**Background**
A robotics research group is studying housework in ordinary homes. It needs a two-armed robot that drives on the floor, and that can tidy, wipe and open cupboards beside people.

**Goals**
- Work with its hands from the floor up to a shelf at 1.5 m.
- Handle 1.5 kg with each arm, and grip objects up to 100 mm across.
- Wipe floors and tables with household hook-and-loop cloths, 270 x 115 mm, while the other hand works.
- See its work, from the floor in front of it to the shelf.
- Move in any direction and turn on the spot, at up to 0.9 m/s.
- Run for 2 hours on a charge, at an average draw of 650 W.

**Constraints**
- Three robots a year.
- The base, with all that is fixed to it, fits within 650 mm wide and 750 mm long.
- Mass at most 120 kg.
- It crosses door sills of 10 mm, and drives, stops and stands on ramps of 5°.
- On a stop or a loss of power it holds its posture and its place. There is a stop on the robot and one carried by the operator.
- It works in dry indoor rooms and drops no grease on the floor.
- It carries the group's own computer: 220 x 168 x 250 mm, 5.5 kg, 48 V, 450 W.
- Electronics and drives must be reachable for frequent changes.
- The maker is a prototype firm with machining, sheet metal, welding, printing, painting and electronics benches. Its suppliers cover castings, mouldings, composites, gears, surface treatment and catalogue drives.

# The design

**What the rooms ask for**

Two demands pull against each other. The hands must reach from the floor to 1.5 m, while the base stays inside 650 x 750 mm. A small base under a tall body tips easily, so the heavy items go low and to the rear, and the body must be able to lean back.

At 100 kg the robot weighs 981 N. A 5° ramp asks for 981 x sin 5° = 86 N. The 10 mm sill is harder. With a 200 mm wheel the lever about the sill's edge is √(100² − 90²) = 44 mm. If the front pair carries 80% of the weight, each front wheel needs 392 N x 0.044 m = 17 N m.

**Four wheels that steer and drive**

Two driven wheels with castors cannot move sideways. Mecanum wheels can, but then they climb a sill on small rollers. I take four wheels that each steer and drive. Each gearmotor gives 8 N m rated and 20 N m peak, which covers the sill.

Each axle lies under its steering axis, so a wheel turns in place and sweeps a radius of 101 mm. The shell's inner wall is 104 mm away, which sets the wheel centres at 320 x 340 mm. Scrubbing a loaded tyre round takes about 0.8 x 392 N x 10 mm = 3 N m, against 11 N m rated at the fork.

The fork hangs in a crossed-roller ring. A 20-tooth pinion turns its 72-tooth gear, and the teeth run on dry film. Power reaches the wheel motor through a slip ring, so steering is endless.

**A torso that folds instead of a lift**

The arm is 980 mm from shoulder bend to grasp. On a lifting column at the front edge, with the shoulders at 0.9 m, a point on the floor 300 mm ahead is already √(0.9² + 0.3²) = 0.95 m away. That uses nearly the whole arm.

A folding torso carries the shoulders forward and down. It has yaw, three pitch joints and a second yaw. Upright, the shoulders are at 1.76 m. With the pitch joints at −69°, 147° and 12° they are at 0.88 m, 265 mm ahead of the base, and the arms hang to the floor. Neighbouring links lie 188 to 200 mm apart sideways, so they fold past each other.

**Torque in the torso**

With the torso level and stretched, about 39.5 kg of estimated weight and load acts 0.75 m from the first pitch joint: 290 N m. Both loaded arms stretched in line add about 60 N m. The large joints give 150 N m rated and 484 N m peak. Such a pose would have to be brief, but pointing forward it tips the robot: the other 64 kg, even if all over the rear axle, hold back only 64 x 9.81 x 0.34 = 213 N m. A safety-rated balance limit must bar every pose that slope or braking could tip, at some cost in reach. The safety controller gets no joint angles to judge by, so how they reach it safely must be worked out. Normal work is done folded, with the weight close to the first pitch joint. The last pitch joint needs about 135 N m with both loaded arms stretched in line, against 65 N m rated and 210 N m peak. With the arms hanging from a level chest, as at the floor, it still needs about 135 − 60 = 75 N m, and the middle pitch joint has the shoulders 0.7 m ahead of it. How long both can bear this must be worked out, or larger joints fitted.

I build these five joints from bought strain-wave sets, frameless motors, brakes and crossed-roller bearings, in turned 7075 housings of 125 and 108 mm. The ratio is 160:1, so in the large joints a 3.0 N m brake on the motor shaft holds 480 N m. Each joint carries its own ring-shaped drive. Only two supply cores and one bus lead then pass through a 13 mm cable tube to the next joint.

The elbows between the joints are milled from solid 7075. Each is cut off at 22°, which opens a straight way to the bolts, brake and drive. A printed cap closes it.

**Arms from bought actuators**

Each arm has seven axes, so the elbow can move aside while the hand stays on its work. One robot needs sixteen actuators for arms and neck. These are bought complete, with driver, encoders, torque sensor and slip ring.

Stretched level, the load alone asks 1.5 x 9.81 x 0.98 = 14 N m at the shoulder. The arm adds an estimated 17 N m. The actuator gives 12 N m rated and 30 N m peak, so every gram in the arm counts.

The shells are therefore thin: 2 mm at the shoulder, falling to 0.8 mm at the wrist. Moulded carbon fibre would be lighter, but it needs moulds for six shapes. At three robots a year I mill each shell as two 6061 halves and weld them to turned collars, which are bored after welding. Radial screws hold the shells, and a sprung ring covers each arm joint from the second outward.

**One hand grips, the other wipes**

Each wrist has a force and torque sensor and a clevis that clamps a tool with one cross screw.

In the gripper, one servo winds two tendons on a spool. At 1.3 N m and a 3.6 mm lever, each tendon pulls 181 N. The pads close parallel, so each presses with 181 x 8.3 / 62 = 24 N, or about 23 N after the springs. Holding 1.5 kg between two rubber pads then needs a friction of 0.32. With half the reduction the same motor gives 0.66 N m and presses with 11 N: that needs 0.67, which leaves no margin on smooth objects. The price is speed, as the fingers' whole travel takes 96 / (93 x 0.43) = 2.4 s. A brake on the servo adds 14 mm to its height. Fully open, the pads stand 147 mm apart.

The wiping pad hangs on a loose link with two crossed pins and settles flat by itself. A second gripper comes in the robot's box, to change places with the pad. The model shows only the tools as fitted, so the parts of the second gripper must be ordered besides. Its lead is plugged into the last actuator at the first change, with the wrist adapter off.

**Base frame, energy and stop**

The torso stands at the front edge, so both 48 V, 15 Ah packs sit at the rear axle, one between the wheels and one above the chassis plate. They hold 1,440 Wh. The chassis and pedestal plates are laser-cut 6061, joined by six posts. Bent steel carries the packs and fans.

Both stops reach a two-channel safety controller. The drives brake under power, then two contactors open and the brakes of torso, wheels and gripper close.

**Skins and small runs**

The white shells, caps, chest covers, head covers, palm and fingers are sintered PA12, because three sets a year never repay a mould. The base shell is split into four sections with half-lap joints. Its front and rear panels are bent acrylic held by magnets, and serve as doors.

**Cables and order of assembly**

Camera data, Ethernet, 24 V and 12 V run from base to chest in one 14 mm sleeve, which hangs in a loop behind the torso. Flat cables link the arm actuators inside the shells.

The chassis plate first takes its posts and the lower pack, then the wheel modules. Drives, fans, upper pack and computer follow, then the pedestal with the first torso joint. The base shell goes on next, then the torso from the bottom up, the chest, head and arms. Torso actuators are built on the bench.

**Check against the brief**

The model that follows still lacks the stronger arm actuators, the brakes in arms and neck, releases by hand for the brakes of gripper and torso, the means for a safety-rated balance limit, and the limits on speed and force that work beside people calls for. These hold up its release.

- Floor to 1.5 m: met by geometry. Balance when reaching far forward is to be tested. How much reach the balance limit leaves with the heavier arms must be worked out first, and so must the time for which the torso joints can bear the pose at the floor.
- 1.5 kg per arm: missed at full stretch, where the shoulder needs 31 N m against a peak of 30. In the nearer half of the reach it needs about 16 N m, which is above the rating, so the controller limits the time. At full stretch the elbow and the wrist bend need about 14 and 5 N m, also above their ratings of 12 and 3.6. The arms must get actuators rated for 31, 14 and 5 N m plus what their own weight adds. With the wiping pad on, only the left hand can grip; for work with both, the second gripper takes the pad's place.
- Grip 100 mm: met, 147 mm. Holding 1.5 kg on smooth objects is to be tested.
- Wiping: the plate is 254 x 104 mm and fits the cloth. Wiping itself is to be tested.
- Sight: the head pans 90° each way and tilts 60° down and 30° up. The lenses see 123° in height, so the view runs from 121° below level to 91° above: met with the chest upright. Folded poses are to be tested.
- Any direction, 0.9 m/s: met, 600°/s on a 200 mm wheel is 1.05 m/s.
- Two hours: 1,440 / 650 = 2.2 h from new packs that are fully drained, but only 2.0 h if 90% can be used. To be tested with the arms' new brakes, which draw current as long as they are released. Nothing is left for them or for ageing, so the packs' capacity must be worked out anew.
- Base size: met at rest, 568 mm wide over the stop button and 660 mm long over the cable loop as it hangs. The loop's swing is to be tested.
- Mass: met, about 100 kg. The stronger arm actuators, the brakes and the larger shells and mounts that take them must stay within the 20 kg left. They sit high up, so balance and torso torques must be worked out anew with them.
- Sill: the lowest metal is 24 mm up, and the peak of 20 N m covers the 17 N m when both front wheels meet the sill together. If the new arms use up the 20 kg left, the loaded robot weighs 123 kg and would need 21 N m. It must then cross leaning back, with at most 60% of the weight on either pair: 123 x 9.81 x 0.3 x 0.044 = 16 N m. Taken slantwise, one wheel can carry more, so this is to be tested.
- Ramp: the wheel brakes hold 4 x 0.16 x 25 / 0.1 = 160 N against 86 N, and the drives push with 4 x 8 / 0.1 = 320 N. Driving and standing while leaning back, met. Stopping downhill is to be tested. Upright with both loaded arms forward, missed: it tips at an estimated 4.6°, so the balance limit must bar that pose.
- Holding without power: met for torso and wheels, missed for the arms and neck. Their actuators have no brakes, and the arms sink slowly. All sixteen must come with spring-applied brakes, at a cost in weight, and with a release by hand in case an arm has caught someone. Without power its springs would open the gripper, hence the brake on its servo. This brake needs a release by hand too, in case the fingers have caught someone. So do the torso's brakes, as its folding links can trap a person. Whether the gripper then keeps its hold is to be tested.
- Two stops: met. The button and the wireless receiver are fitted, and the receiver is bought as a set with the transmitter that the operator carries.
- Beside people: not shown. No safety-rated device limits speed or force, so contact forces and pinch points must be assessed, and the limits they call for built in.
- Cupboards: each finger ends in a hook for handles. The pull that doors ask of the new arms is still to be worked out.
- Computer: met, it stands on the chassis plate, 23 mm clear of the deck, and has its own 48 V branch, fused at 15 A for 450 / 48 = 9.4 A.
- No grease: dry gear teeth. To be tested.
- Access: met in the base, the chest and the pitch joints, through panels, deck, covers and caps. Met at the upper yaw joint too: its elbow's opening reaches 52 / tan 22° = 129 mm down from the pitch axis, the drive lies at 132 mm, and at 64 mm across it comes out through the 66 mm channel under the cap. Missed in the arms and neck, whose drivers are inside the actuators. Question to the buyer: will whole spare actuators do for arms and neck?
- Three a year: met, no piece needs a mould.

The thin arm shells are a trade: the loaded hand sags by an estimated 28 mm. How the controller corrects this has yet to be worked out. Welding also softens the 6061, so each arm design needs a proof load.

design.py (build123d, millimetres) builds the pieces and their assembly, and ends with product, the parts list, where each made piece names the folder of its shop programs. Its other words: bodies: what moves as one, the first standing still; joins: how the copies of a body hold; joints: a tree, each at 0 in the pose drawn; couples: gears, screws, belts and cables; rolls: how it runs on the floor; springs: their two ends; cables: drawn only; order: each copy with the way it comes from, and how far; show: about six seconds of the product at work; along: threaded on before the wire is fixed; yearly: how many are made in a year; spec: the ratings, loads, sizes and flows of such a product; drives: what moves each axis; tools: tool points with their payload. Part 1 of 5:

FILE: design.py
"""Mobile manipulator for housework: four steered wheels, a folding five-axis torso, two seven-axis arms and a pan-tilt head."""
import math
from collections import namedtuple
from functools import cache
from types import SimpleNamespace as Sizes

from build123d import *


# ---- Pose: degrees from the upright torso and the straight arm ----
TORSO_POSE = (14, -69, 147, -23, 40)
NECK_POSE = (-45, 13)
LEFT_POSE = (12, 30, 15, -118, 0, -10, 72)
RIGHT_POSE = (46, -83, -132, 9, 98, 68, -121)
FINGER_POSE = 25
HEADING = Rot(0, 0, -90)  # the pieces are laid out with +x on the robot's left and +y behind it; it stands facing -x

# ---- Base shell ----
BASE_W, BASE_L, BASE_R = 540, 560, 95
SKIRT_Z, DECK_Z = 80, 540
SHELL_WALL, RIM_W, LEDGE_W, LEDGE_T = 6, 10, 20, 6
SHELL_SPLIT_Y, SHELL_LAP, LAP_PLAY = -35, 6, 0.2  # half-lap joints between the printed sections
SEAM_LUG, SEAM_LUG_ZS = 13, {-1: (110, 420), 1: (110, 492)}  # screws join left and right, at the front and at the rear
PANEL_T, PANEL_LAP, PANEL_GAP, PANEL_R, PANEL_Z = 3, 10, 0.4, 60, 140
FRONT_PANEL = Sizes(side=-1, end_y=-105, top=390)
REAR_PANEL = Sizes(side=1, end_y=20, top=475)
MAGNET_D, MAGNET_T, MAGNET_X, MAGNET_Z, MAGNET_EDGE = 8, 3, 150, 300, 7  # they hold the panels, which are the service doors
VENT_X, VENT_Z, VENT_AF, VENT_PITCH, VENT_COLUMNS, VENT_ROWS = 112, 390, 9, 12, 9, 11
DECK_T, DECK_SINK = 5, 1
DECK_SCREWS = [(x * 232, y * 242) for x in (-1, 1) for y in (-1, 1)]
WELL_W, WELL_Z, WELL_WALL = 168, 448, 3
BUNDLE_D, CLIP_W, CLIP_T, CLIP_SCREW_X, CLIP_Z, NOTCH_W, NOTCH_Z = 14, 12, 1, 14, 500, 26, 519
CONTROLS = {"Stop button": (20, 0), "Reset button": (75, 0), "Main switch": (-85, 16), "Charge socket": (-140, 16)}  # on the right side: y, and how far each is sunk
CONTROL_Z, CONTROL_DEPTH, CONTROL_WELL, CONTROL_WALL, PANEL_HOLE = 500, 34, 40, 3, 22

# ---- Base frame and electrics ----
CHASSIS_W, CHASSIS_L, CHASSIS_R, CHASSIS_Z, CHASSIS_T = 520, 540, 85, 251, 9.53
CHASSIS_TOP = CHASSIS_Z + CHASSIS_T
PEDESTAL_W, PEDESTAL_Y, PEDESTAL_TOP, PEDESTAL_T = 480, (-264, -52), 392, 12.7
POST_D, POST_L = 24, PEDESTAL_TOP - PEDESTAL_T - CHASSIS_TOP
POSTS = [(-222, -222), (222, -222), (-222, -72), (222, -72), (-80, -72), (0, -248)]
SIDE_LUG_X, SIDE_LUG_YS, LUG_W, LUG_T = 243, (-42, -14), 20, 10
FRONT_LUG_Y, FRONT_LUG_XS, REAR_LUG_Y, REAR_LUG_X = -252, (-200, 150), 256, 120
Sheet = namedtuple("Sheet", "t r")
HANGER_SHEET, BULKHEAD_SHEET = Sheet(2.28, 2.5), Sheet(4.76, 5)
# The torso stands at the front edge, so both packs lie over the rear axle: one hangs between the wheels, one stands on the chassis plate
PACK_W, PACK_L, PACK_H, PACK_Y, PACK_SCREWS, PACK_SOCKET = 94, 200, 176, 160, (160, 70), (10, 133)
TRAY_Z, TRAY_FLANGE, HANGER_GAP = 58, 22, 8
COMPUTER, COMPUTER_Y = (220, 168, 250), 54
FAN_SIZE, FAN_T, FAN_CENTRES = 120, 25.4, 105  # 120 mm fan
FAN_WASHER = (4.3, 9, 0.8)  # ISO 7089 M4: it keeps the screw's tip off the pack behind the bulkhead
BULKHEAD_W, BULKHEAD_Y, BULKHEAD_TOP, BULKHEAD_FLANGE = 360, 238, 480, 32
WHEEL_DRIVES = [(s * x, y) for s in (-1, 1) for x in (146, 204) for y in (-24, 24)]
BOARD_W, BOARD_L, BOARD_T, BOARD_LIFT, BOARD_AT = 190, 100, 1.6, 8, (80, -104)
BOARD_HOLES = [(x, y * (BOARD_L / 2 - 5)) for x in (-90, -30, 30, 90) for y in (-1, 1)]
PLUG_PITCH, PLUG_H, STUD_H, OUTLET_PITCH, OUTLET_Y = 7.2, 15, 10, 24, 36  # XT60 plugs and M5 studs
INLETS = {"charge": (-76, -38), "lower pack": (-54, -38), "upper pack": (-8, -38), "precharge": (62, -40)}
STUDS = {"to switch": (-31, -22), "from switch": (16, -22), "to contactors": (40, -22), "from contactors": (74, -14)}
OUTLETS = {name: ((k - 3) * OUTLET_PITCH, OUTLET_Y) for k, name in enumerate(("computer", "12 V", "right wheels", "torso", "24 V", "chopper", "left wheels"))}
Unit = namedtuple("Unit", "w l h ear sockets")  # a boxed unit with a screw ear at each end of its width, and a row of keyed sockets on top
WHEEL_DRIVE, CONVERTER, CONTACTOR, CHOPPER = Unit(36, 42, 26, 10, 5), Unit(62, 74, 32, 10, 5), Unit(40, 40, 58, 10, 3), Unit(80, 44, 30, 10, 1)
RECEIVER, SAFETY = Unit(50, 36, 28, 10, 1), Unit(76, 50, 26, 10, 8)
CONVERTERS, CONTACTORS, CHOPPER_AT, RECEIVER_AT, SAFETY_AT = [(56, -196), (142, -196)], [(208, -150), (208, -104)], (85, -235), (-170, -80), (-78, -80)

WHEELS = {"front left": (160, -170), "front right": (-160, -170), "rear left": (160, 170), "rear right": (-160, 170)}
WHEEL_D, WHEEL_W, TYRE_BORE, TYRE_EDGE = 200, 44, 148, 12
HUB_BOSS_D, HUB_RIM_D, HUB_WEB = 40, 136, 6
AXLE_D, AXLE_SEAT, AXLE_END_D, AXLE_COLLAR, AXLE_END = 20, 17, 14, 22.5, 86
AXLE_BEARING = (17, 35, 10)  # 6003
HUB_KEY, DRIVE_KEY, PINION_KEY = (6, 6, 28, 3.5), (5, 5, 25, 3), (4, 4, 16, 2.5)  # DIN 6885: width, height, length, depth in the shaft
DRIVE_KEY_Z = 66
FORK_GAP, CARRIER_T, CARRIER_W, CARRIER_FOOT, GUARD_T, GUARD_H, CARRIER_STEP = 56, 14, 84, 24, 26, 38, 3
BRIDGE_Z, BRIDGE_T, BRIDGE_SCREW_Y, SLIP_D = 210, 14, 30, 22
GEAR_MODULE, GEAR_TEETH, PINION_TEETH, GEAR_W, BACKLASH = 1.5, 72, 20, 10, 0.12  # the teeth run with a dry film, so that no grease drops on the floor
GEAR_Z, STEER_CENTRES = BRIDGE_Z + BRIDGE_T, GEAR_MODULE * (GEAR_TEETH + PINION_TEETH) / 2
TEETH_Z, GEAR_HUB_D = GEAR_Z + 2, 60  # the pinion clears the carriers by 2
MOTOR_LEAD_D, MOTOR_LEAD_Z, LEAD_WAY_W = 6, 216, 8  # the wheel motor's lead lies in a groove of the bridge, under the gear
SLEW_BORE, SLEW_D, SLEW_W, SLEW_INNER_PCD, SLEW_OUTER_PCD, SLEW_SINK = 35, 95, 15, 45, 83, 2  # crossed-roller ring 35 x 95 x 15
SLEW_Z, SLEW_RELIEF = CHASSIS_Z + SLEW_SINK - SLEW_W, (68, SLEW_SINK + 1)  # diameter and depth of the relief over the turning ring
SLIP_LUG = (3, SLIP_D / 2 + 1.5)  # width and reach of the keyway that drives the slip ring
SLEW_OPENING, SLIP_PCD, STEER_PILOT, STEER_SHAFT, STEER_CENTRES_SQUARE = 56, 64, 36, 12, 42
PINION_HUB_D, PINION_L, STEER_COLLAR = 24, 25, 15  # the pinion is set against the collar of the shaft
GEARHEAD, GEARHEAD_CENTRES = 60, 56

# ---- Torso ----
TORSO_X, TORSO_Y, YAW_BAND = -100, -195, 14
LARGE = Sizes(name="Large", d=125, face=63, wall=5, pilot=84, bolt_pcd=104, ring_bore=90, ring_d=106, keeper_pcd=117.5, cup=80, gear_l=44, spline_d=110,
              spline_w=20, spline_pcd=100, spline_m=5, spline_screw=30, boss_pcd=40, boss_m=8, keeper_screws=16, stator=69, rotor=46, gear=32, rated=150, peak=484, speed=45)
SMALL = Sizes(name="Small", d=108, face=57, wall=3.5, pilot=66, bolt_pcd=92, ring_bore=70, ring_d=86, keeper_pcd=98, cup=61, gear_l=40, spline_d=85,
              spline_w=14, spline_pcd=75, spline_m=4, spline_screw=25, boss_pcd=30, boss_m=6, keeper_screws=8, stator=50, rotor=37, gear=25, rated=65, peak=210, speed=60)
LOWER_ELBOW = Sizes(name="Lower", drum=LARGE, tube=119, length=190, channel=84, floor=33)
KNEE_ELBOW = Sizes(name="Knee", drum=LARGE, tube=104, length=185, channel=66, floor=32)
UPPER_ELBOW = Sizes(name="Upper", drum=SMALL, tube=104, length=185, channel=66, floor=32)
ELBOW_SLANT, ELBOW_WEB, TUBE_WALL, TUBE_BORE_DEPTH, CHANNEL_END = 22, 8, 5, 108, 88
ELBOW_BLEND, POCKET_R, CAP_LUG_R = 9.525, 10, 7.5  # the blend is that of a 3/4 inch ball
CAP_H, CAP_WALL, CAP_SEAT, CAP_SCREW_Z, CAP_DISH = 31, 2.5, 4, -60, 0.74
CAP_ROWS = [(0, 0), (5, 0), (10, 0), (15, 0), (20, 0), (24.5, 0.4), (27.5, 1.6), (29.8, 3.6), (CAP_H, 6)]  # height and inset
BOLTS, BOLT_TURN, DOWEL_TURN, DOWEL_D, DOWEL_L = 8, 22.5, 33.75, 4, 12
SLEEVE_L, SLEEVE_WALL, SLEEVE_PLAY, TUBE_SCREW_Z = 18, 6.5, 0.14, 9
DRUM_SEAMS, DRUM_SEAM_W, DRUM_SEAM_DEPTH = (31, 46), 0.8, 0.2  # the drum's rings are turned as one, with a groove at each seam
# Along each torso actuator from its output face
FLANGE_T, KEEPER_Z, RING_Z, RING_W, LOCK_W, HUB_END = 8, 8.5, 15, 8, 5, 29
SEAM_Z, SPLINE_END, DRUM_L, SPIGOT_L, SPLINE_SEAT, KEEPER_SEAT = 61, 64, 74, 4, 67, 35
WAVE_Z, FRONT_BEARING_Z, STATOR_Z, BARREL_END, REAR_BEARING_Z, COVER_END = (46, 62), 66, (75, 99), 102, 101, 110
BRAKE_END, SHAFT_END, DRIVE_Z, DRIVE_D, DRIVE_PCD, FLANGE_FLOOR, TUBE_Z = 124, 130, 132, 64, 44, 6, (8, 142)
KEEPER_NIP, BOSS_SEAT = 0.2, 2  # the outer ring stands proud of its seat, so that the keeper clamps it; depth of the flexspline's pilot
ROTOR_BEARING, TUBE_BEARING = (25, 37, 7), (15, 24, 5)  # 6805 and 6802
SHAFT_BORE, SHAFT_D, WAVE_BORE, CABLE_TUBE_D, CABLE_TUBE_BORE, TORSO_RATIO = 18, 28, 23, 16, 13, 160
BRAKE_BORE, ENCODER_D, ENCODER_BORE, ENCODER_Z = TUBE_BEARING[1], 36, 28, (129.5, 136)  # the magnet rings of the motor and of the output
SHAFT_FLAT, SHAFT_FLATS = 10.7, [WAVE_Z, (COVER_END + 1, SHAFT_END)]  # they drive the wave generator, the brake disc and the encoder hub
SHAFT_SEATS = [(WAVE_Z[1], FRONT_BEARING_Z + ROTOR_BEARING[2]), (REAR_BEARING_Z, COVER_END + 1)]  # ground
LEAD_HOLE, LEAD_PITCH, LEAD_TURN = 4, 5.2, 200  # a bush for each phase

# ---- Chest and head ----
LOBE_X, LOBE_R, CHEST_FLAT, CHEST_PLATE_T, CHEST_TOP, CHEST_DIP = 94, 55, 48, 12, 133, 116
COVER_WALL, DIP_W, BOX_H, BOX_END = 3, 122, 88, 37
SHOULDER_X, SHOULDER_Z, MOUNT_L, MOUNT_FOOT, MOUNT_TOE = 136, 70, 28, 44, (56, 10)
CHEST_BOLT_SINK = 5.4  # DIN 974-1 depth for M5: the shoulder mount and the network switch stand over these heads
CABLE_WAY = 20
NECK_Z, NECK_FLANGE_D, NECK_PCD, NECK_HOLE = 90, 82, 72, 76
COVER_SCREWS = [(-46, 38), (34, 38)]  # on the rear half; the front half mirrors them
BOX_SCREWS = [(-140, 0), (-80, 41), (-80, -41), (20, 39), (20, -39)]
CONTROLLER, CONTROLLER_X, CONTROLLER_YS = Unit(76, 22, 68, 10, 3), -80, (-23, 0, 23)
HUB, HUB_X, TERMINAL, TERMINAL_AT = Unit(56, 30, 18, 8, 7), 64, Unit(28, 20, 20, 8, 4), (-8, -34)  # USB hub, Ethernet switch and supply terminal
SOCKET_XS, SOCKET_Z = (-34, -45, -56), -19
SPEAKER_D, SPEAKER_T, SPEAKER_TILT, SPEAKER_AT, CRADLE_W, CRADLE_DROP, CRADLE_Z = 120, 26, 30, (0, 103, 82), 140, 78, -6
HEAD_W, HEAD_FRONT, HEAD_BACK, HEAD_H, HEAD_R, HEAD_WALL, HEAD_LIFT = 184, -92, 66, 56, 34, 2.5, 37
BASELINE, LENS_D = 104, 37
CAMERA_PLATE_Z, CAMERA_PLATE_T, CAMERA, CAMERA_L, LENS_L = 5, 4.76, 29, 42, 34
HOOD_W, HOOD_L, HOOD_H, HEAD_VENT_X, HEAD_VENT_SIDE, HEAD_VENT_PITCH = 30, 72, 7, 38, 6, 7.5
HEAD_POSTS = [(x * 76, y) for x in (-1, 1) for y in (4, 56)]
HEAD_CABLE_Y, BRACKET_L = 46, 46
HEAD_SEAM_Y, HEAD_SEAM_W, HEAD_SEAM_DEPTH = -32, 0.8, 0.5  # the tray is printed as one, with a groove at its seam

# ---- Arms ----
Actuator = namedtuple("Actuator", "name d seat boss screws turn shell_d rated peak speed grams")
BIG = Actuator("Arm actuator 75", 74.5, 20, 50, 6, 0, 82, 12, 30, 36, 570)
LITTLE = Actuator("Arm actuator 58", 58, 17, 36, 4, 45, 65.5, 3.6, 7, 48, 360)
SEAT_PLAY, SOCKET_WALL, JOINT_GAP, SCREW_Z, BOSS_L, BAND_W, BAND_T, BAND_GRIP = 0.2, 3, 0.5, 5.5, 6, 19, 1.5, 0.15
MOUTH_Z, COLLAR_WALL, COLLAR_PLAY, COLLAR_RIM = 11, 2.5, 0.06, 2
# A shell runs along x from a roll joint to the cup of a bending joint, whose face is z = 0; offset is the height of the roll axis.
# Skin is its wall, which grows with the load toward the shoulder
# Rows: x and z of the inner line, x and z of the outer line, width, fullness. Those over the crown of a cup count x from its axis.
Link = namedtuple("Link", "length tube cup offset skin rows")
SHOULDER = Link(119, BIG, BIG, 0, 2, [(32, -36, 33, 41, 79, 2.1), (49, -1.5, 46, 41, 73, 2.2), (58, 19, 61, 42, 67, 2.6)])
INNER_ARM = Link(205, BIG, BIG, 0, 1.3, [(44, -37, 42, 41, 80, 2), (66, -17, 62, 41, 74, 2.1), (88, 9, 86, 41.5, 66, 2.4), (122, 20, 122, 42.5, 62, 2.8)])
OUTER_ARM = Link(205, BIG, BIG, 0, 0.9, [(48, -35, 48, 41, 79, 2), (85, -13, 85, 41.5, 71, 2.2), (125, 14, 125, 42.5, 64, 2.7)])
FOREARM = Link(207, LITTLE, BIG, 10, 0.8, [(46, -17, 46, 43, 63, 2), (85, 5, 85, 43, 55, 2.3), (125, 19, 125, 43, 55, 2.7)])
WRIST = Link(104, LITTLE, LITTLE, 0, 0.8, [(33, -23.5, 31, 33, 63, 2), (44.5, 2, 42, 33.5, 56, 2.4), (53, 16, 54, 35.5, 53, 2.5)])
NECK = Link(100, LITTLE, LITTLE, -28, 0.8, [(30, -58, 24, 6, 65, 2), (44.5, -34.5, 33, 14.5, 60, 2.1), (51, -4, 37, 25.5, 55, 2.3), (52, 12, 48, 34, 53, 2.3)])
CROWNS = {BIG: [(-50.5, 23, -51, 44, 66, 2.7), (-44.5, 23, 4, 44, 71, 2.6), (-41, 19.5, 37, 41, 82, 2), (-41, 18, 39, 31, 82, 2)],
          LITTLE: [(-42.5, 18.5, -49, 36, 50, 2.7), (-38, 19, -22, 36, 50, 2.7), (-34.5, 18, 18, 35.5, 60, 2.3), (-32.5, 15, 35, 25, 65.5, 2.1)]}
ADAPTER_L, ADAPTER_WALL, ADAPTER_SCREW_Z, WRIST_LEAD_Z = 52, 1.5, 46, 37
SPOKES, SPOKE_W, SPOKE_H, SPOKE_FLOOR = 6, 6, 8.5, 1.2  # of the sensor mount
SENSOR_D, SENSOR_T, SENSOR_PCD, SENSOR_PILOT, SENSOR_DOWEL = 45, 15.7, 35, 1.2, (3, 8)  # 45 mm force and torque sensor: M3 on 35, located by its rim and a dowel
TOOL_PLATE_D, TOOL_PLATE_T, TOOL_PILOT, TOOL_SPIGOT_L, CHEEK_D, CHEEK_H, TOOL_SCREW_Z, TOOL_SCREW_SEAT = 48, 4, 26, 3, 42, 12, 7, 18

# ---- Gripper and wiping tool ----
PALM_W, PALM_T, PALM_L, PALM_WALL, KNUCKLE_X, KNUCKLE_Z, SPOOL_Z = 68, 30, 62, 2, 22, 52, 29
SPOOL_D, SPOOL_GROOVE, SPOOL_HEX, SPOOL_HEX_L, UPPER_BEARING, LOWER_BEARING = 6, 4, 6, 7, (8, 16, 5), (6, 13, 5)  # 688 and 686
FINGER_L, FINGER_W, FINGER_T, TONGUE_T, TIP_L, TANG = 62, 16, 20, 15.2, 24, (10, 12, 16)  # the tip's tongue walls in the holes of tendon and cord
GRASP_Z, HOOK_W, HOOK_L, HOOK_H, GRIP_PAD = KNUCKLE_Z + FINGER_L / 2, 17, 38, 46, (19, 24, 1.5)
PIN_D, PIN_SEAT, PIVOT_PLAY = 4, 3.97, 0.25
TENDON_D, TENDON_HOLE, TENDON_Y, GROOVE_W, GROOVE_END = 1.2, 2, 6, 2.2, 4  # braided polyethylene, 1.5 kN
# Levers to the middle of the line: of the cord at both pivots, of the tendon at the knuckle and at the tip; the cam's arc, from the inner side forward
CORD_R, CAM_R, TIP_R, CAM_ARC = 6, 12, 3.7, (-75, 40)
Spring = namedtuple("Spring", "d wire leg")
KNUCKLE_SPRING, TIP_SPRING = Spring(20, 1, 20), Spring(15, 0.75, 15)  # the first opens the finger against the second, which keeps the tip's cord taut
SPRING_W, LEG_Y, LEG_HOLE = 7.5, 3.25, 1.2
SERVO, SERVO_EAR_X = (40, 33, 46), 27  # the brake takes 14 of the height
HOLDER, STEM_D, STEM_L, STEM_SEAT, GIMBAL_L = (56, 40, 44), 16, 130, 22, 18
PAD_L, PAD_W, PAD_T, PAD_SKIN, PAD_PIN_Z, CLOTH_T, CLOTH_LAP = 254, 104, 6, 2, 16, 4, 22

# ---- Screws: pitch, clearance hole, head diameter of the socket cap, key ----
METRIC = {3: (0.5, 3.4, 5.5, 2.5), 4: (0.7, 4.5, 7, 3), 5: (0.8, 5.5, 8.5, 4), 6: (1, 6.6, 10, 5), 8: (1.25, 9, 13, 6)}
COUNTERBORE = {3: 5.9, 4: 7.6, 5: 9.2, 6: 10.8}
INSERT_L, SET_SCREW_L = {3: 5, 4: 6}, 5
SUNK = 0.3  # a countersunk head lies this far under the surface
UP, DOWN = (0, 0, 1), (0, 0, -1)
CUT = Mode.SUBTRACT


# ======== Features that many pieces share ========

def sin(degrees):
    return math.sin(math.radians(degrees))


def cos(degrees):
    return math.cos(math.radians(degrees))


def tan(degrees):
    return math.tan(math.radians(degrees))


def circle(pcd, count, z, turn=0):
    """Points on a bolt circle."""
    return [(pcd / 2 * cos(turn + 360 * k / count), pcd / 2 * sin(turn + 360 * k / count), z) for k in range(count)]


def square(side, z):
    return [(x * side / 2, y * side / 2, z) for x in (-1, 1) for y in (-1, 1)]


def contour(profile):
    """Radius and height of each corner of a turned profile, which is given as (diameter, z) or (diameter, z, chamfer)."""
    points, corners = [Vector(p[0] / 2, p[1]) for p in profile], []
    for k, (point, given) in enumerate(zip(points, profile)):
        beside = (points[k - 1], points[(k + 1) % len(points)])
        corners += [point + (other - point).normalized() * given[2] for other in beside] if len(given) > 2 else [point]
    return [(p.X, p.Y) for p in corners]


def ring(bore, d, z0, z1, chamfer=0.5):
    return [(bore, z0, chamfer), (d, z0, chamfer), (d, z1, chamfer), (bore, z1, chamfer)]


def turned(profile, mode=Mode.ADD):
    with BuildSketch(Plane.XZ) as half:
        Polygon(*contour(profile), align=None)
    revolve(half.sketch, Axis.Z, mode=mode)


def block(xs, ys, zs, mode=Mode.ADD):
    with Locations((min(xs), min(ys), min(zs))):
        Box(*(abs(b - a) for a, b in (xs, ys, zs)), align=Align.MIN, mode=mode)


def rod(d, start, end, mode=Mode.ADD):
    run = Vector(end) - Vector(start)
    with Locations(Plane(start, z_dir=run)):
        Cylinder(d / 2, run.length, align=(Align.CENTER, Align.CENTER, Align.MIN), mode=mode)


def span(width, middle=0):
    return middle - width / 2, middle + width / 2


# A hole: kind is clear, counterbored, countersunk, tapped, reamed, plain or insert; size is the screw or the diameter.
# extra is the depth of a counterbore, or how much deeper than its thread a blind tapped hole is drilled.
Drilling = namedtuple("Drilling", "kind size at along depth extra")


def holes(kind, size, points, along, depth, extra=0):
    return [Drilling(kind, size, Vector(p), Vector(along), depth, extra) for p in points]


def radial_holes(kind, size, d, count, z, depth, extra=0, turn=0):
    return [Drilling(kind, size, Vector(p), Vector(-p[0], -p[1], 0).normalized(), depth, extra) for p in circle(d, count, z, turn)]


def inserts(size, points, along):
    return holes("insert", size, points, along, INSERT_L[size] + 2)


def moved(drillings, at):
    return [h._replace(at=(at * Pos(h.at)).position, along=(at * Pos(h.along)).position - at.position) for h in drillings]


def sink_d(size):
    return 2.24 * size + 2 * SUNK


def hole_d(h):
    return METRIC[h.size][1] if h.kind in ("clear", "counterbored", "countersunk") else h.size + (h.kind == "insert")


def hole_steps(h):
    """Diameter and depth at each corner of a hole."""
    d = hole_d(h)
    if h.kind == "counterbored":
        return [(COUNTERBORE[h.size], 0), (COUNTERBORE[h.size], h.extra), (d, h.extra), (d, h.depth)]
    if h.kind == "countersunk":
        return [(sink_d(h.size) + 1, -0.5), (d, (sink_d(h.size) - d) / 2), (d, h.depth)]
    if h.kind == "tapped" and h.extra:
        return [(d, 0), (d, h.depth), (d - METRIC[h.size][0], h.depth), (d - METRIC[h.size][0], h.depth + h.extra)]
    return [(d, 0), (d, h.depth)]


def drilled(drillings):
    tools = []
    for h in drillings:
        steps = hole_steps(h)
        half = Face(Wire.make_polygon([(d / 2, 0, z) for d, z in [(0, steps[0][1]), *steps, (0, steps[-1][1])]]))
        tools.append(Plane(h.at, z_dir=h.along) * Solid.revolve(half, 360, Axis.Z))
    add(tools, mode=CUT)


def threads(drillings):
    """The tapped holes of a bought unit."""
    return [{"male": False, "d": h.size, "pitch": METRIC[h.size][0], "from": list(h.at), "to": list(h.at + h.along * h.depth)} for h in drillings if h.kind == "tapped"]


def only(kind, drillings):
    return [h for h in drillings if h.kind == kind]


def loop(points, plane):
    """A smooth closed section through points of a plane."""
    return Face(Wire([Edge.make_spline([plane.from_local_coords(p) for p in points], periodic=True, parameters=list(range(len(points) + 1)))]))


# ======== Standard parts ========

@cache
def make_screw(standard, d, length):
    head, key = METRIC[d][2:]
    shank = [(0, -length), (d, -length, 0.12 * d)]
    profile, top = {"ISO4762": (shank + [(d, 0), (head, 0), (head, d, 0.1 * d), (0, d)], d),
                    "ISO7380": (shank + [(d, 0), (1.9 * d, 0), (1.9 * d, 0.08 * d), (1.5 * d, 0.35 * d), (0.85 * d, 0.55 * d), (0, 0.55 * d)], 0.55 * d),
                    "ISO10642": (shank + [(d, -0.62 * d), (2.24 * d, 0), (0, 0)], 0)}[standard]
    with BuildPart() as screw:
        turned(profile)
        with BuildSketch(Plane.XY.offset(top)):
            RegularPolygon((key if standard == "ISO4762" else 0.62 * d) / 2, 6, major_radius=False)
        extrude(amount=-0.42 * d, mode=CUT)
    return screw.part


@cache
def make_set_screw(d):
    with BuildPart() as screw:
        turned([(0, -SET_SCREW_L), (d, -SET_SCREW_L, 0.11 * d), (d, 0), (0, 0)])
        with BuildSketch():
            RegularPolygon(d / 4, 6, major_radius=False)
        extrude(amount=-2, mode=CUT)
    return screw.part


@cache
def make_ring(bore, d, z0, z1, chamfer=0.3):
    """A plain ring: a bearing's race, a magnet ring."""
    with BuildPart() as part:
        turned(ring(bore, d, z0, z1, chamfer))
    return part.part


def make_inner_race(bore, d, width):
    return make_ring(bore, bore + 0.32 * (d - bore), 0, width)


def make_outer_race(bore, d, width):
    return make_ring(bore + 0.32 * (d - bore) + 0.1, d, 0, width)


def make_insert(size):
    return make_ring(size, size + 1, -INSERT_L[size], 0, 0.1)


@cache
def make_washer(bore, d, thickness):
    with BuildPart() as washer:
        turned([(bore, 0), (d, 0), (d, thickness), (bore, thickness)])
    return washer.part


@cache
def make_pin(d, length):
    with BuildPart() as pin:
        turned([(0, 0), (d, 0, 0.4), (d, length, 0.4), (0, length)])
    return pin.part


@cache
def make_key(width, height, length, _depth):
    with BuildPart() as key:
        with BuildSketch(Plane.YZ):
            SlotOverall(length, width, rotation=90)
        extrude(amount=height)
    return key.part


@cache
def make_grommet(bore, hole, length):
    with BuildPart() as grommet:
        turned([(bore, -length), (hole + 0.1, -length, 0.6), (hole + 0.1, 0), (hole + 4, 0), (hole + 4, 2, 0.8), (bore, 2, 0.8)])
    return grommet.part


SPACER_HOLE = holes("tapped", 3, [(0, 0, BOARD_LIFT)], DOWN, 5.5)
SPACER_STUD = 5


@cache
def make_spacer():
    with BuildPart() as spacer:
        with BuildSketch():
            RegularPolygon(2.5, 6, major_radius=False)
        extrude(amount=BOARD_LIFT)
        rod(3, (0, 0, 0), (0, 0, -SPACER_STUD))
        drilled(SPACER_HOLE)
    return spacer.part


# ======== Torso actuators: z runs from the output face toward the motor ========

def face_holes(drum, z, along, depth):
    """Bolt circle and dowel hole of the part that a torso actuator is bolted to; +z leads away from the actuator."""
    return holes("clear", 5, circle(drum.bolt_pcd, BOLTS, z, BOLT_TURN), along, depth) + holes("reamed", DOWEL_D + 0.02, circle(drum.bolt_pcd, 1, z, DOWEL_TURN), along, depth)


def boss_z(drum):
    return SPLINE_END - drum.gear_l


def boss_d(drum):
    return drum.boss_pcd + 13


def lock_d(drum):
    return drum.ring_bore - 1  # fine thread, pitch 1


def seal_d(drum):
    return drum.ring_bore + 6


def output_flange_profile(drum):
    ring_end, thread, pilot, floor = RING_Z + RING_W, lock_d(drum), boss_d(drum) + 0.01, boss_z(drum) - BOSS_SEAT
    return [(drum.pilot - 12, -SPIGOT_L, 0.5), (drum.pilot - 0.03, -SPIGOT_L, 0.8), (drum.pilot - 0.03, 0), (drum.d, 0, 0.6), (drum.d, FLANGE_T, 0.6), (seal_d(drum), FLANGE_T),
            (seal_d(drum), RING_Z, 0.6), (drum.ring_bore, RING_Z), (drum.ring_bore, ring_end - 2.2), (thread - 1.6, ring_end - 2.2), (thread - 1.6, ring_end - 0.2), (thread, ring_end - 0.2),
            (thread, HUB_END, 0.7), (drum.cup + 3, HUB_END, 0.5), (drum.cup + 3, boss_z(drum)), (pilot, boss_z(drum), 0.3), (pilot, floor),
            (CABLE_TUBE_D + 0.04, floor, 0.5), (CABLE_TUBE_D + 0.04, TUBE_Z[0]), (CABLE_TUBE_BORE + 1, TUBE_Z[0]), (CABLE_TUBE_BORE + 1, FLANGE_FLOOR, 0.5), (drum.pilot - 12, FLANGE_FLOOR)]


def output_flange_holes(drum):
    return (holes("tapped", 5, circle(drum.bolt_pcd, BOLTS, 0, BOLT_TURN), UP, FLANGE_T) + holes("reamed", DOWEL_D - 0.02, circle(drum.bolt_pcd, 1, 0, -DOWEL_TURN), UP, FLANGE_T)
            + holes("tapped", drum.boss_m, circle(drum.boss_pcd, BOLTS, FLANGE_FLOOR), UP, boss_z(drum) - BOSS_SEAT - FLANGE_FLOOR))


@cache
def make_output_flange(size):
    drum = DRUMS[size]
    with BuildPart() as flange:
        turned(output_flange_profile(drum))
        drilled(output_flange_holes(drum))
    return flange.part


def keeper_profile(drum):
    seal, lip = seal_d(drum) + 8, drum.ring_d - 5
    return [(seal, KEEPER_Z, 0.5), (drum.d, KEEPER_Z, 0.6), (drum.d, RING_Z, 0.6), (lip, RING_Z, 0.3), (lip, KEEPER_Z + 4), (seal, KEEPER_Z + 4)]


def keeper_holes(drum):
    return holes("tapped", 3, circle(drum.keeper_pcd, drum.keeper_screws, RING_Z, BOLT_TURN), DOWN, RING_Z - KEEPER_Z)


@cache
def make_bearing_keeper(size):
    drum = DRUMS[size]
    with BuildPart() as keeper:
        turned(keeper_profile(drum))
        drilled(keeper_holes(drum))
    return keeper.part


@cache
def make_lip_seal(size):
    """As sold: larger than its seat, and smaller than the shaft."""
    shaft = seal_d(DRUMS[size])
    with BuildPart() as seal:
        turned([(shaft + 8.3, 0), (shaft + 8.3, 4, 0.4), (shaft + 2, 4), (shaft - 0.6, 1.5), (shaft - 0.6, 1), (shaft + 1.5, 1), (shaft + 3.5, 3), (shaft + 6, 3), (shaft + 6, 0)])
    return seal.part


LOCK_NOTCH = (4, 1.5)


def lock_ring_profile(drum):
    return ring(lock_d(drum), seal_d(drum), 0, LOCK_W, 0.4)


@cache
def make_lock_ring(size):
    drum = DRUMS[size]
    with BuildPart() as nut:
        turned(lock_ring_profile(drum))
        with BuildSketch(Plane.XY.offset(LOCK_W)):  # notches for the pin spanner
            with PolarLocations(lock_d(drum) / 2, 4):
                Rectangle(12, LOCK_NOTCH[0])
        extrude(amount=-LOCK_NOTCH[1], mode=CUT)
    return nut.part


def gear_housing_profile(drum):
    seat, ring_end, face = SPLINE_END - drum.spline_w, RING_Z + RING_W, RING_Z + KEEPER_NIP
    return [(drum.ring_d, face, 0.5), (drum.d, face, 0.6), (drum.d, SEAM_Z - 0.2, 0.6), (drum.spline_d + 0.02, SEAM_Z - 0.2, 0.4), (drum.spline_d + 0.02, seat),
            (drum.cup + 5, seat, 0.5), (drum.cup + 5, HUB_END + 1, 0.5), (drum.ring_d - 5, HUB_END + 1), (drum.ring_d - 5, ring_end, 0.3), (drum.ring_d, ring_end)]


def gear_housing_holes(drum):
    top = SEAM_Z - 0.2
    return (holes("counterbored", 3, circle(drum.keeper_pcd, drum.keeper_screws, top, BOLT_TURN), DOWN, top - RING_Z, top - KEEPER_SEAT)
            + holes("tapped", drum.spline_m, circle(drum.spline_pcd, BOLTS, SPLINE_END - drum.spline_w), DOWN, 9.5, 1.5))


@cache
def make_gear_housing(size):
    drum = DRUMS[size]
    with BuildPart() as housing:
        turned(gear_housing_profile(drum))
        for z in DRUM_SEAMS:
            turned([(d, h) for d, hs in ((drum.d - 2 * DRUM_SEAM_DEPTH, (z, z + DRUM_SEAM_W)), (drum.d + 1, (z + DRUM_SEAM_W, z))) for h in hs], CUT)
        drilled(gear_housing_holes(drum))
    return housing.part


def flexspline_holes(drum):
    return holes("clear", drum.boss_m, circle(drum.boss_pcd, BOLTS, boss_z(drum) + 2), DOWN, 2 + BOSS_SEAT)


@cache
def make_flexspline(size):
    drum = DRUMS[size]
    z, boss, end = boss_z(drum), boss_d(drum), SPLINE_END - 1
    with BuildPart() as cup:
        turned([(CABLE_TUBE_D + 1, z - BOSS_SEAT), (boss, z - BOSS_SEAT, 0.4), (boss, z + 1), (drum.cup, z + 1, 0.6), (drum.cup, end), (drum.cup - 1.6, end), (drum.cup - 1.6, z + 2), (CABLE_TUBE_D + 1, z + 2)])
        drilled(flexspline_holes(drum))
    return cup.part


@cache
def make_circular_spline(size):
    drum = DRUMS[size]
    with BuildPart() as spline:
        turned(ring(drum.cup + 0.2, drum.spline_d, SPLINE_END - drum.spline_w, SPLINE_END))
        drilled(holes("clear", drum.spline_m, circle(drum.spline_pcd, BOLTS, SPLINE_END), DOWN, drum.spline_w))
    return spline.part


def bore_flat(bore, z0, z1):
    """Makes a round bore one that fits the flats of the rotor shaft."""
    block((SHAFT_FLAT + 0.03, bore / 2 + 0.5), span(bore / 2), (z0, z1))


@cache
def make_wave_generator(size):
    d, (z0, z1) = DRUMS[size].cup - 1.8, WAVE_Z
    with BuildPart() as wave:
        turned([(WAVE_BORE, z0, 0.4), (32, z0), (32, z0 + 9), (d - 20, z0 + 9), (d - 20, z0 + 4), (d, z0 + 4, 0.5), (d, z1, 0.5), (WAVE_BORE, z1, 0.5)])
        bore_flat(WAVE_BORE, z0, z1)
    return wave.part


def cover_pcd(drum):
    return (drum.pilot + drum.stator) / 2


def motor_housing_profile(drum):
    _, seat, width = ROTOR_BEARING
    return [(drum.spline_d + 0.02, SEAM_Z, 0.4), (drum.d, SEAM_Z, 0.6), (drum.d, DRUM_L, 0.6), (drum.pilot - 0.03, DRUM_L), (drum.pilot - 0.03, DRUM_L + 7), (drum.pilot - 0.6, DRUM_L + 9),
            (drum.pilot - 0.6, BARREL_END, 0.5), (drum.stator + 0.04, BARREL_END, 0.5), (drum.stator + 0.04, STATOR_Z[0]), (drum.stator - 5, STATOR_Z[0]), (drum.stator - 5, FRONT_BEARING_Z + width),
            (seat + 0.03, FRONT_BEARING_Z + width, 0.4), (seat + 0.03, FRONT_BEARING_Z), (seat - 4, FRONT_BEARING_Z), (seat - 4, SPLINE_END, 0.3), (drum.spline_d + 0.02, SPLINE_END)]


def motor_housing_holes(drum):
    web = DRUM_L - (SPLINE_END if drum.bolt_pcd < drum.spline_d else SEAM_Z)
    return (holes("counterbored", drum.spline_m, circle(drum.spline_pcd, BOLTS, DRUM_L), DOWN, DRUM_L - SPLINE_END, DRUM_L - SPLINE_SEAT)
            + holes("tapped", 5, circle(drum.bolt_pcd, BOLTS, DRUM_L, BOLT_TURN), DOWN, web) + holes("reamed", DOWEL_D - 0.02, circle(drum.bolt_pcd, 1, DRUM_L, DOWEL_TURN), DOWN, web)
            + holes("tapped", 3, circle(cover_pcd(drum), 3, BARREL_END), DOWN, 9.5, 1.5))


@cache
def make_motor_housing(size):
    drum = DRUMS[size]
    with BuildPart() as housing:
        turned(motor_housing_profile(drum))
        drilled(motor_housing_holes(drum))
    return housing.part


def lead_ways(drum):
    """Where the three phases pass the cover and the brake, to their socket under the drive."""
    r = (drum.stator - 7) / 2
    return [circle(2 * r, 1, 0, LEAD_TURN + math.degrees(k * LEAD_PITCH / r))[0][:2] for k in (-1, 0, 1)]


@cache
def make_stator(size):
    drum, (z0, z1) = DRUMS[size], STATOR_Z
    with BuildPart() as stator:
        turned([(drum.rotor + 3, z0), (drum.stator, z0, 0.5), (drum.stator, z1, 0.5), (drum.rotor + 3, z1), (drum.rotor + 3, z1 - 3), (drum.rotor + 0.8, z1 - 3), (drum.rotor + 0.8, z0 + 3), (drum.rotor + 3, z0 + 3)])
    return stator.part


def make_rotor(size):
    return make_ring(SHAFT_D, DRUMS[size].rotor, STATOR_Z[0] + 3, STATOR_Z[1] - 3)


def rotor_shaft_profile():
    seat, front = ROTOR_BEARING[0] + 0.01, FRONT_BEARING_Z + ROTOR_BEARING[2]
    return [(SHAFT_BORE, WAVE_Z[0], 0.3), (WAVE_BORE - 0.04, WAVE_Z[0], 0.5), (WAVE_BORE - 0.04, WAVE_Z[1]), (seat, WAVE_Z[1], 0.3), (seat, front), (SHAFT_D - 0.04, front, 0.3),
            (SHAFT_D - 0.04, REAR_BEARING_Z, 0.3), (seat, REAR_BEARING_Z), (seat, COVER_END + 1), (BRAKE_BORE - 0.02, COVER_END + 1), (BRAKE_BORE - 0.02, SHAFT_END, 0.4), (SHAFT_BORE, SHAFT_END, 1)]


@cache
def make_rotor_shaft():
    with BuildPart() as shaft:
        turned(rotor_shaft_profile())
        for zs in SHAFT_FLATS:
            block((SHAFT_FLAT, SHAFT_D), span(SHAFT_D), zs, CUT)
    return shaft.part


def motor_cover_profile(drum):
    _, seat, width = ROTOR_BEARING
    floor = REAR_BEARING_Z + width + 0.1  # the rear bearing floats
    return [(seat + 0.01, BARREL_END - 2, 0.4), (drum.stator, BARREL_END - 2, 0.5), (drum.stator, BARREL_END), (drum.pilot - 0.6, BARREL_END, 0.4), (drum.pilot - 0.6, COVER_END, 0.4),
            (seat - 4, COVER_END, 0.3), (seat - 4, floor), (seat + 0.01, floor)]


def motor_cover_holes(drum):
    return holes("clear", 3, circle(cover_pcd(drum), 3, COVER_END), DOWN, COVER_END - BARREL_END) + holes("plain", LEAD_HOLE, [(*p, COVER_END) for p in lead_ways(drum)], DOWN, COVER_END - BARREL_END + 2)


@cache
def make_motor_cover(size):
    drum = DRUMS[size]
    with BuildPart() as cover:
        turned(motor_cover_profile(drum))
        drilled(motor_cover_holes(drum))
    return cover.part


def make_lead_bush():
    return make_ring(LEAD_HOLE - 0.8, LEAD_HOLE - 0.04, BARREL_END - 2, COVER_END, 0.1)


def brake_holes(drum):
    length = BRAKE_END - COVER_END
    return (holes("clear", 3, circle(cover_pcd(drum), 3, BRAKE_END), DOWN, length) + holes("tapped", 3, circle(DRIVE_PCD, 3, BRAKE_END, 30), DOWN, 6.5)
            + holes("plain", LEAD_HOLE, [(*p, BRAKE_END) for p in lead_ways(drum)], DOWN, length))


@cache
def make_brake_magnet(size):
    drum = DRUMS[size]
    with BuildPart() as brake:
        turned(ring(32, drum.pilot - 1, COVER_END, BRAKE_END))
        turned(ring(20, drum.stator - 11, COVER_END + 2.3, COVER_END + 5.2, 0.1), CUT)
        drilled(brake_holes(drum))
    return brake.part


HUB_Z = BRAKE_END + 0.5  # where the encoder hub bears on the hub of the brake disc


@cache
def make_brake_disc(size):
    d, z = DRUMS[size].stator - 12, COVER_END
    with BuildPart() as disc:
        turned([(BRAKE_BORE, z + 1, 0.4), (31, z + 1), (31, z + 2.5), (d, z + 2.5), (d, z + 5), (31, z + 5), (31, HUB_Z), (BRAKE_BORE, HUB_Z)])
        bore_flat(BRAKE_BORE, z + 1, HUB_Z)
    return disc.part


JOINT_DRIVE_HOLES = holes("clear", 3, circle(DRIVE_PCD, 3, DRIVE_Z + BOARD_T, 30), DOWN, BOARD_T)
DRIVE_SOCKET, DRIVE_TOP, INLET_TURN, OUTLET_TURN = 23, DRIVE_Z + 9, -30, 90
BUS_SOCKETS = ((-1.8, 10.4), (7, 6))  # middle and length of the keyed sockets for supply and field bus; each plug is 5.4 thick and passes the cable tube


@cache
def make_joint_drive():
    top, head = DRIVE_Z + BOARD_T, span(2.6, (ENCODER_D + ENCODER_BORE) / 4 + 0.6)
    with BuildPart() as drive:
        turned(ring(ENCODER_BORE + 2, DRIVE_D, DRIVE_Z, top, 0.1))
        with BuildSketch(Plane.XY.offset(top)):
            with Locations(Rot(0, 0, INLET_TURN), Rot(0, 0, OUTLET_TURN)):
                for middle, length in BUS_SOCKETS:
                    with Locations((DRIVE_SOCKET, middle)):
                        Rectangle(5.4, length)
        extrude(amount=DRIVE_TOP - top)
        with BuildSketch(Plane.XY.offset(top)):  # power transistors
            with PolarLocations(28, 6, 0):
                Rectangle(6, 5)
        extrude(amount=1.2)
        with BuildSketch(Plane.XY.offset(DRIVE_Z)):  # socket of the phases, whose contacts click into their plug after threading
            with PolarLocations(25.5, 1, LEAD_TURN):
                Rectangle(12, 3 * LEAD_PITCH)
        extrude(amount=-4)
        block(head, span(4), (ENCODER_Z[0] + 1.5, DRIVE_Z))  # read heads
        block(head, span(4), (top, ENCODER_Z[1] - 0.5))
        drilled(JOINT_DRIVE_HOLES)
    return drive.part


HUB_TOP = SHAFT_END + TUBE_BEARING[2]
ENCODER_HUB_PROFILE = [(BRAKE_BORE + 0.02, HUB_Z, 0.4), (ENCODER_D, HUB_Z, 0.3), (ENCODER_D, ENCODER_Z[0], 0.3), (ENCODER_BORE - 0.03, ENCODER_Z[0]), (ENCODER_BORE - 0.03, HUB_TOP, 0.4),
                       (BRAKE_BORE + 0.02, HUB_TOP, 0.4)]
ENCODER_HUB_HOLE = radial_holes("tapped", 3, ENCODER_D, 1, (HUB_Z + ENCODER_Z[0]) / 2, (ENCODER_D - BRAKE_BORE) / 2 + 0.2)
OUTPUT_HUB_D = 26
OUTPUT_RING_HOLE = radial_holes("tapped", 3, OUTPUT_HUB_D, 1, TUBE_Z[1] - 2.5, (OUTPUT_HUB_D - TUBE_BEARING[0]) / 2 + 0.2, turn=210)
CABLE_TUBE_PROFILE = [(CABLE_TUBE_BORE, TUBE_Z[0]), (CABLE_TUBE_D, TUBE_Z[0], 0.3), (CABLE_TUBE_D, SHAFT_END - 1), (TUBE_BEARING[0] - 0.01, SHAFT_END - 1), (TUBE_BEARING[0] - 0.01, TUBE_Z[1], 0.3),
                      (CABLE_TUBE_BORE, TUBE_Z[1])]


@cache
def make_encoder_hub():
    """It carries the motor's magnet ring and the bearing of the cable tube, and comes off the shaft with one set screw."""
    with BuildPart() as hub:
        turned(ENCODER_HUB_PROFILE)
        drilled(ENCODER_HUB_HOLE)
    return hub.part


def make_motor_encoder_ring():
    return make_ring(ENCODER_BORE, ENCODER_D, ENCODER_Z[0], ENCODER_Z[0] + 1, 0.1)


@cache
def make_output_encoder_ring():
    z = ENCODER_Z[1]
    with BuildPart() as encoder:
        turned([(TUBE_BEARING[0], z, 0.3), (ENCODER_D, z), (ENCODER_D, z + 1), (OUTPUT_HUB_D, z + 1), (OUTPUT_HUB_D, TUBE_Z[1], 0.3), (TUBE_BEARING[0], TUBE_Z[1], 0.3)])
        drilled(OUTPUT_RING_HOLE)
    return encoder.part


@cache
def make_cable_tube():
    with BuildPart() as tube:
        turned(CABLE_TUBE_PROFILE)
    return tube.part


def make_roller_inner_ring(size):
    drum = DRUMS[size]
    return make_ring(drum.ring_bore, (drum.ring_bore + drum.ring_d) / 2 - 0.05, 0, RING_W, 0.5)


def make_roller_outer_ring(size):
    drum = DRUMS[size]
    return make_ring((drum.ring_bore + drum.ring_d) / 2 + 0.05, drum.ring_d, 0, RING_W, 0.5)


# ======== Torso links: an elbow's drum lies along x with its face at +x, its tube runs down -z ========

DRUMS = {drum.name: drum for drum in (LARGE, SMALL)}
ELBOWS = {elbow.name: elbow for elbow in (LOWER_ELBOW, KNEE_ELBOW, UPPER_ELBOW)}
SLANT = Plane((0, 0, 0), x_dir=(sin(ELBOW_SLANT), 0, cos(ELBOW_SLANT)), z_dir=(-cos(ELBOW_SLANT), 0, sin(ELBOW_SLANT)))


def elbow_face(elbow):
    return Plane((elbow.drum.face, 0, 0), x_dir=DOWN, z_dir=(-1, 0, 0))


def tube_bore(elbow):
    return elbow.tube - 2 * TUBE_WALL


def cap_screws(elbow):
    """On the slanted face: one in the lug at the crown and one on each side of the channel."""
    beside = math.sqrt((elbow.tube / 2) ** 2 - (CAP_SCREW_Z * tan(ELBOW_SLANT)) ** 2) / 2 + elbow.channel / 4 - 0.5
    return [((elbow.drum.d / 2 - 5) / cos(ELBOW_SLANT), 0, 0)] + [(CAP_SCREW_Z / cos(ELBOW_SLANT), y, 0) for y in (-beside, beside)]


def elbow_cap_holes(elbow):
    return moved(holes("tapped", 3, cap_screws(elbow), DOWN, 7.5, 1.5), SLANT.location)


def elbow_face_holes(elbow):
    return moved(face_holes(elbow.drum, 0, UP, ELBOW_WEB), elbow_face(elbow).location)


def elbow_tube_holes(elbow):
    return radial_holes("countersunk", 4, elbow.tube, BOLTS, TUBE_SCREW_Z - elbow.length, TUBE_WALL + 0.5)


def elbow_pocket(elbow):
    """The room for the motor, in y and z, with the lug for the cap's screw."""
    r = elbow.drum.d / 2 - elbow.drum.wall
    with BuildSketch() as pocket:
        with Locations(Rot(0, 0, -90)):
            Circle(r)
        with Locations(Pos(0, elbow.drum.d / 2 - 5.5) * Rot(0, 0, 90)):
            Circle(CAP_LUG_R, mode=CUT)
        fillet(pocket.vertices().filter_by(lambda v: v.Y > 0 and abs(v.X) > 1), POCKET_R)
    return pocket.sketch_local


def elbow_channel(elbow):
    """The cable way from that room to the tube, in y and z."""
    with BuildSketch() as channel:
        with Locations((0, -CHANNEL_END / 2)):
            RectangleRounded(elbow.channel, CHANNEL_END, POCKET_R)
    return channel.sketch_local

@cache
def make_elbow(name):
    elbow = ELBOWS[name]
    drum, pocket, channel = elbow.drum, elbow_pocket(elbow), elbow_channel(elbow)
    with BuildPart() as part:
        with BuildSketch(Plane.ZY):
            Circle(drum.d / 2)
        extrude(amount=drum.d, both=True)
        with BuildSketch(Plane((0, 0, 0), x_dir=(-1, 0, 0), z_dir=UP)):
            Circle(elbow.tube / 2)
        extrude(amount=-elbow.length)
        fillet([e for e in part.edges() if e.geom_type not in (GeomType.LINE, GeomType.CIRCLE)], ELBOW_BLEND)
        split(bisect_by=SLANT, keep=Keep.BOTTOM)
        split(bisect_by=elbow_face(elbow), keep=Keep.TOP)
        mouth, bore = -elbow.length, tube_bore(elbow)
        turned([(0, mouth), (bore + 1.2, mouth), (bore, mouth + 0.6), (bore, mouth + TUBE_BORE_DEPTH), (0, mouth + TUBE_BORE_DEPTH)], CUT)
        extrude(Plane.YZ.offset(drum.face - ELBOW_WEB) * pocket, drum.d, dir=(-1, 0, 0), mode=CUT)
        extrude(Plane.YZ.offset(elbow.floor) * channel, drum.d, dir=(-1, 0, 0), mode=CUT)
        rod(drum.pilot + 0.02, (drum.face, 0, 0), (drum.face - ELBOW_WEB, 0, 0), CUT)
        with Locations(elbow_face(elbow)):
            Cone(drum.pilot / 2 + 0.6, drum.pilot / 2 - 1, 1.6, align=(Align.CENTER, Align.CENTER, Align.MIN), mode=CUT)
        drilled(elbow_face_holes(elbow) + elbow_cap_holes(elbow) + elbow_tube_holes(elbow))
    return part.part


def cap_section(elbow, height, inset):
    """A teardrop of two half ellipses, that far off the slanted face: the drum's at the crown and the tube's at the tip."""
    drum, slim = elbow.drum.d / 2 - inset, (elbow.drum.d - elbow.tube) / 2 * (1 - height / CAP_H)
    crown, foot = drum / cos(ELBOW_SLANT), elbow.tube / 2 / sin(ELBOW_SLANT)
    tip = foot - (foot - 0.56 * elbow.drum.d) * height / CAP_H - inset * 2
    points = []
    for turn in range(-180, 180, 10):
        back = max(-cos(turn), 0)
        reach = 1 / math.hypot(cos(turn) / (tip if back else crown), sin(turn) / (drum - slim * (1 - (1 - back ** 2) ** 3)))
        points.append((reach * cos(turn) - height * tan(ELBOW_SLANT), reach * sin(turn)))
    return loop(points, Plane.XY.offset(height))


def cap_holes(elbow):
    return holes("counterbored", 3, [(x, y, CAP_H) for x, y, _ in cap_screws(elbow)], DOWN, CAP_H, CAP_H - CAP_SEAT)


@cache
def make_cap(name):
    elbow = ELBOWS[name]
    outside = [cap_section(elbow, h, inset) for h, inset in CAP_ROWS]
    inside = [cap_section(elbow, h, CAP_WALL + 0.7 + inset) for h, inset in ((-1, 0), *CAP_ROWS[1:-2])]
    with BuildPart() as room:
        loft(inside)
        for x, y, _ in cap_screws(elbow):
            rod(COUNTERBORE[3] + 4.5, (x, y, -2), (x, y, CAP_H), CUT)
    with BuildPart() as cap:
        loft(outside)
        add(room.part, mode=CUT)
        middle = -CAP_H * tan(ELBOW_SLANT)
        rod(CAP_DISH * elbow.drum.d, (middle, 0, CAP_H - 0.8), (middle, 0, CAP_H + 1), CUT)
        drilled(cap_holes(elbow))
    return cap.part


def sleeve_profile(elbow):
    d = tube_bore(elbow) - SLEEVE_PLAY
    return ring(d - 2 * SLEEVE_WALL, d, -SLEEVE_L, SLEEVE_L, 0.8)


def sleeve_holes(elbow):
    return [h for z in (-TUBE_SCREW_Z, TUBE_SCREW_Z) for h in radial_holes("tapped", 4, tube_bore(elbow), BOLTS, z, SLEEVE_WALL + 0.2)]


@cache
def make_sleeve(name):
    with BuildPart() as sleeve:
        turned(sleeve_profile(ELBOWS[name]))
        drilled(sleeve_holes(ELBOWS[name]))
    return sleeve.part


def yaw_adapter_profile(elbow):
    drum, d, top = elbow.drum, tube_bore(elbow) - SLEEVE_PLAY, YAW_BAND + SLEEVE_L
    return [(drum.pilot + 0.02, 0, 0.6), (drum.d, 0, 0.6), (drum.d, YAW_BAND, 1.5), (d, YAW_BAND), (d, top, 0.8), (drum.pilot + 6, top, 0.5), (drum.pilot + 6, ELBOW_WEB), (drum.pilot + 0.02, ELBOW_WEB)]


def yaw_adapter_holes(elbow):
    return radial_holes("tapped", 4, tube_bore(elbow), BOLTS, YAW_BAND + TUBE_SCREW_Z, (tube_bore(elbow) - elbow.drum.pilot - 6) / 2 + 0.2)


YAW_SCALLOP = 10  # room for the heads of the bolts


def yaw_face_holes(elbow):
    bolts = face_holes(elbow.drum, 0, UP, ELBOW_WEB)
    return bolts[:-1] + [bolts[-1]._replace(depth=ELBOW_WEB - 1)]


@cache
def make_yaw_adapter(name):
    elbow = ELBOWS[name]
    with BuildPart() as adapter:
        turned(yaw_adapter_profile(elbow))
        drilled(holes("plain", YAW_SCALLOP, circle(elbow.drum.bolt_pcd, BOLTS, ELBOW_WEB, BOLT_TURN), UP, YAW_BAND + SLEEVE_L))
        drilled(yaw_face_holes(elbow) + yaw_adapter_holes(elbow))
    return adapter.part


# ======== Arms: an actuator's case lies below z = 0, its output above ========

ACTUATORS = {a.d: a for a in (BIG, LITTLE)}
SHELLS = {"Shoulder": SHOULDER, "Inner arm": INNER_ARM, "Outer arm": OUTER_ARM, "Forearm": FOREARM, "Wrist": WRIST, "Neck": NECK}
HALVES, COLLAR_L = {"A": 1, "B": -1}, BAND_W / 2 + 0.3
ARM_SOCKET = (16, 4, 3)  # for the flat cable


def socket_d(actuator):
    """Outside of the mounts and brackets that take an actuator."""
    return actuator.d + SEAT_PLAY + 2 * SOCKET_WALL


def collar_d(actuator):
    return actuator.d + 2 * COLLAR_WALL


def actuator_holes(actuator, side):
    return radial_holes("tapped", 3, actuator.d, actuator.screws, side * SCREW_Z, 7, turn=actuator.turn)


def socket_holes(actuator):
    """The radial screws of a socket that opens toward -z."""
    return radial_holes("countersunk", 3, socket_d(actuator), actuator.screws, SCREW_Z, SOCKET_WALL + 0.5, turn=actuator.turn)


def collar_holes(actuator):
    return radial_holes("countersunk", 3, collar_d(actuator), actuator.screws, SCREW_Z, COLLAR_WALL + 0.5, turn=actuator.turn)


@cache
def make_actuator_case(d):
    a = ACTUATORS[d]
    end = -a.seat - BOSS_L
    with BuildPart() as case:
        turned([(0, end), (a.boss, end, 1), (a.boss, -a.seat), (a.d, -a.seat, 0.8), (a.d, -0.05, 0.3), (a.boss, -0.05), (a.boss, -12), (0, -12)])
        block(span(ARM_SOCKET[1]), span(ARM_SOCKET[0]), (end - ARM_SOCKET[2], end))
        drilled(actuator_holes(a, -1))
    return case.part


@cache
def make_actuator_output(d):
    a = ACTUATORS[d]
    end = a.seat + BOSS_L
    with BuildPart() as output:
        turned([(0, -11.9), (a.boss - 0.1, -11.9), (a.boss - 0.1, 0.05), (a.d, 0.05, 0.3), (a.d, a.seat, 0.8), (a.boss - 14, a.seat), (a.boss - 14, end, 1), (0, end)])
        block(span(ARM_SOCKET[1]), span(ARM_SOCKET[0]), (end, end + ARM_SOCKET[2]))
        drilled(actuator_holes(a, 1))
    return output.part


def shell_rows(shell):
    """All rows of a shell, from its tube over the crown of its cup; they run on past both mouths."""
    tube, r, x = shell.tube.shell_d / 2, shell.cup.shell_d / 2, shell.length
    rows = [(s, shell.offset - tube, s, shell.offset + tube, 2 * tube, 2) for s in (0, shell.tube.seat + 1)] + shell.rows
    rows += [(x + row[0], row[1], x + row[2], *row[3:]) for row in CROWNS[shell.cup]]
    return rows + [(x - r, MOUTH_Z + 3, x + r, shell.cup.seat + 1, 2 * r, 2), (x - r, 0, x + r, 0, 2 * r, 2)]


def eased(rows, pitch=7):
    """Rows at even steps, on curves that pass through the given ones and never overshoot them."""
    steps = [math.hypot(b[0] - a[0], b[1] - a[1]) + 0.8 * math.hypot(b[2] - a[2], b[3] - a[3]) for a, b in zip(rows, rows[1:])]
    rates = [[(v - u) / h for u, v in zip(a, b)] for a, b, h in zip(rows, rows[1:], steps)]
    slopes = [rates[0], *([2 * p * q / (p + q) if p * q > 0 else 0 for p, q in zip(a, b)] for a, b in zip(rates, rates[1:])), rates[-1]]
    out, count = [], round(sum(steps) / pitch)
    for i in range(count):
        s, k = i * sum(steps) / count, 0
        while s > steps[k]:
            s, k = s - steps[k], k + 1
        t, h = s / steps[k], steps[k]
        out.append([(1 + 2 * t) * (1 - t) ** 2 * a + t * (1 - t) ** 2 * h * p + t * t * (3 - 2 * t) * b + t * t * (t - 1) * h * q for a, b, p, q in zip(rows[k], rows[k + 1], slopes[k], slopes[k + 1])])
    return out + [rows[-1]]


def shell_lines(shell):
    """Inner point, outer point, width and fullness of each rib, faired so that no bend of the skin is tighter than an 8 mm ball."""
    rows = eased(shell_rows(shell))
    for _ in range(6):
        rows = [rows[0], *([(a + 2 * b + c) / 4 for a, b, c in zip(*three)] for three in zip(rows, rows[1:], rows[2:])), rows[-1]]
    return [(Vector(row[0], 0, row[1]), Vector(row[2], 0, row[3]), *row[4:]) for row in rows]


def half_section(side, inner, outer, width, fullness):
    """The rib from the outer to the inner line, on the side +y or -y."""
    middle, across, out, points = (inner + outer) / 2, (outer - inner) / 2, Vector(0, side * width / 2, 0), []
    for turn in range(0, 181, 15):
        reach = (abs(cos(turn)) ** fullness + abs(sin(turn)) ** fullness) ** (-1 / fullness)
        points.append(middle + across * reach * cos(turn) + out * reach * sin(turn))
    return Edge.make_spline(points, [out * math.radians(15), out * -math.radians(15)], parameters=list(range(len(points))), scale=False)


@cache
def shell_skin(name, half):
    """The outside of one half, lofted through the ribs."""
    return Shell.make_loft([Wire([half_section(HALVES[half], *line)]) for line in shell_lines(SHELLS[name])]).face()
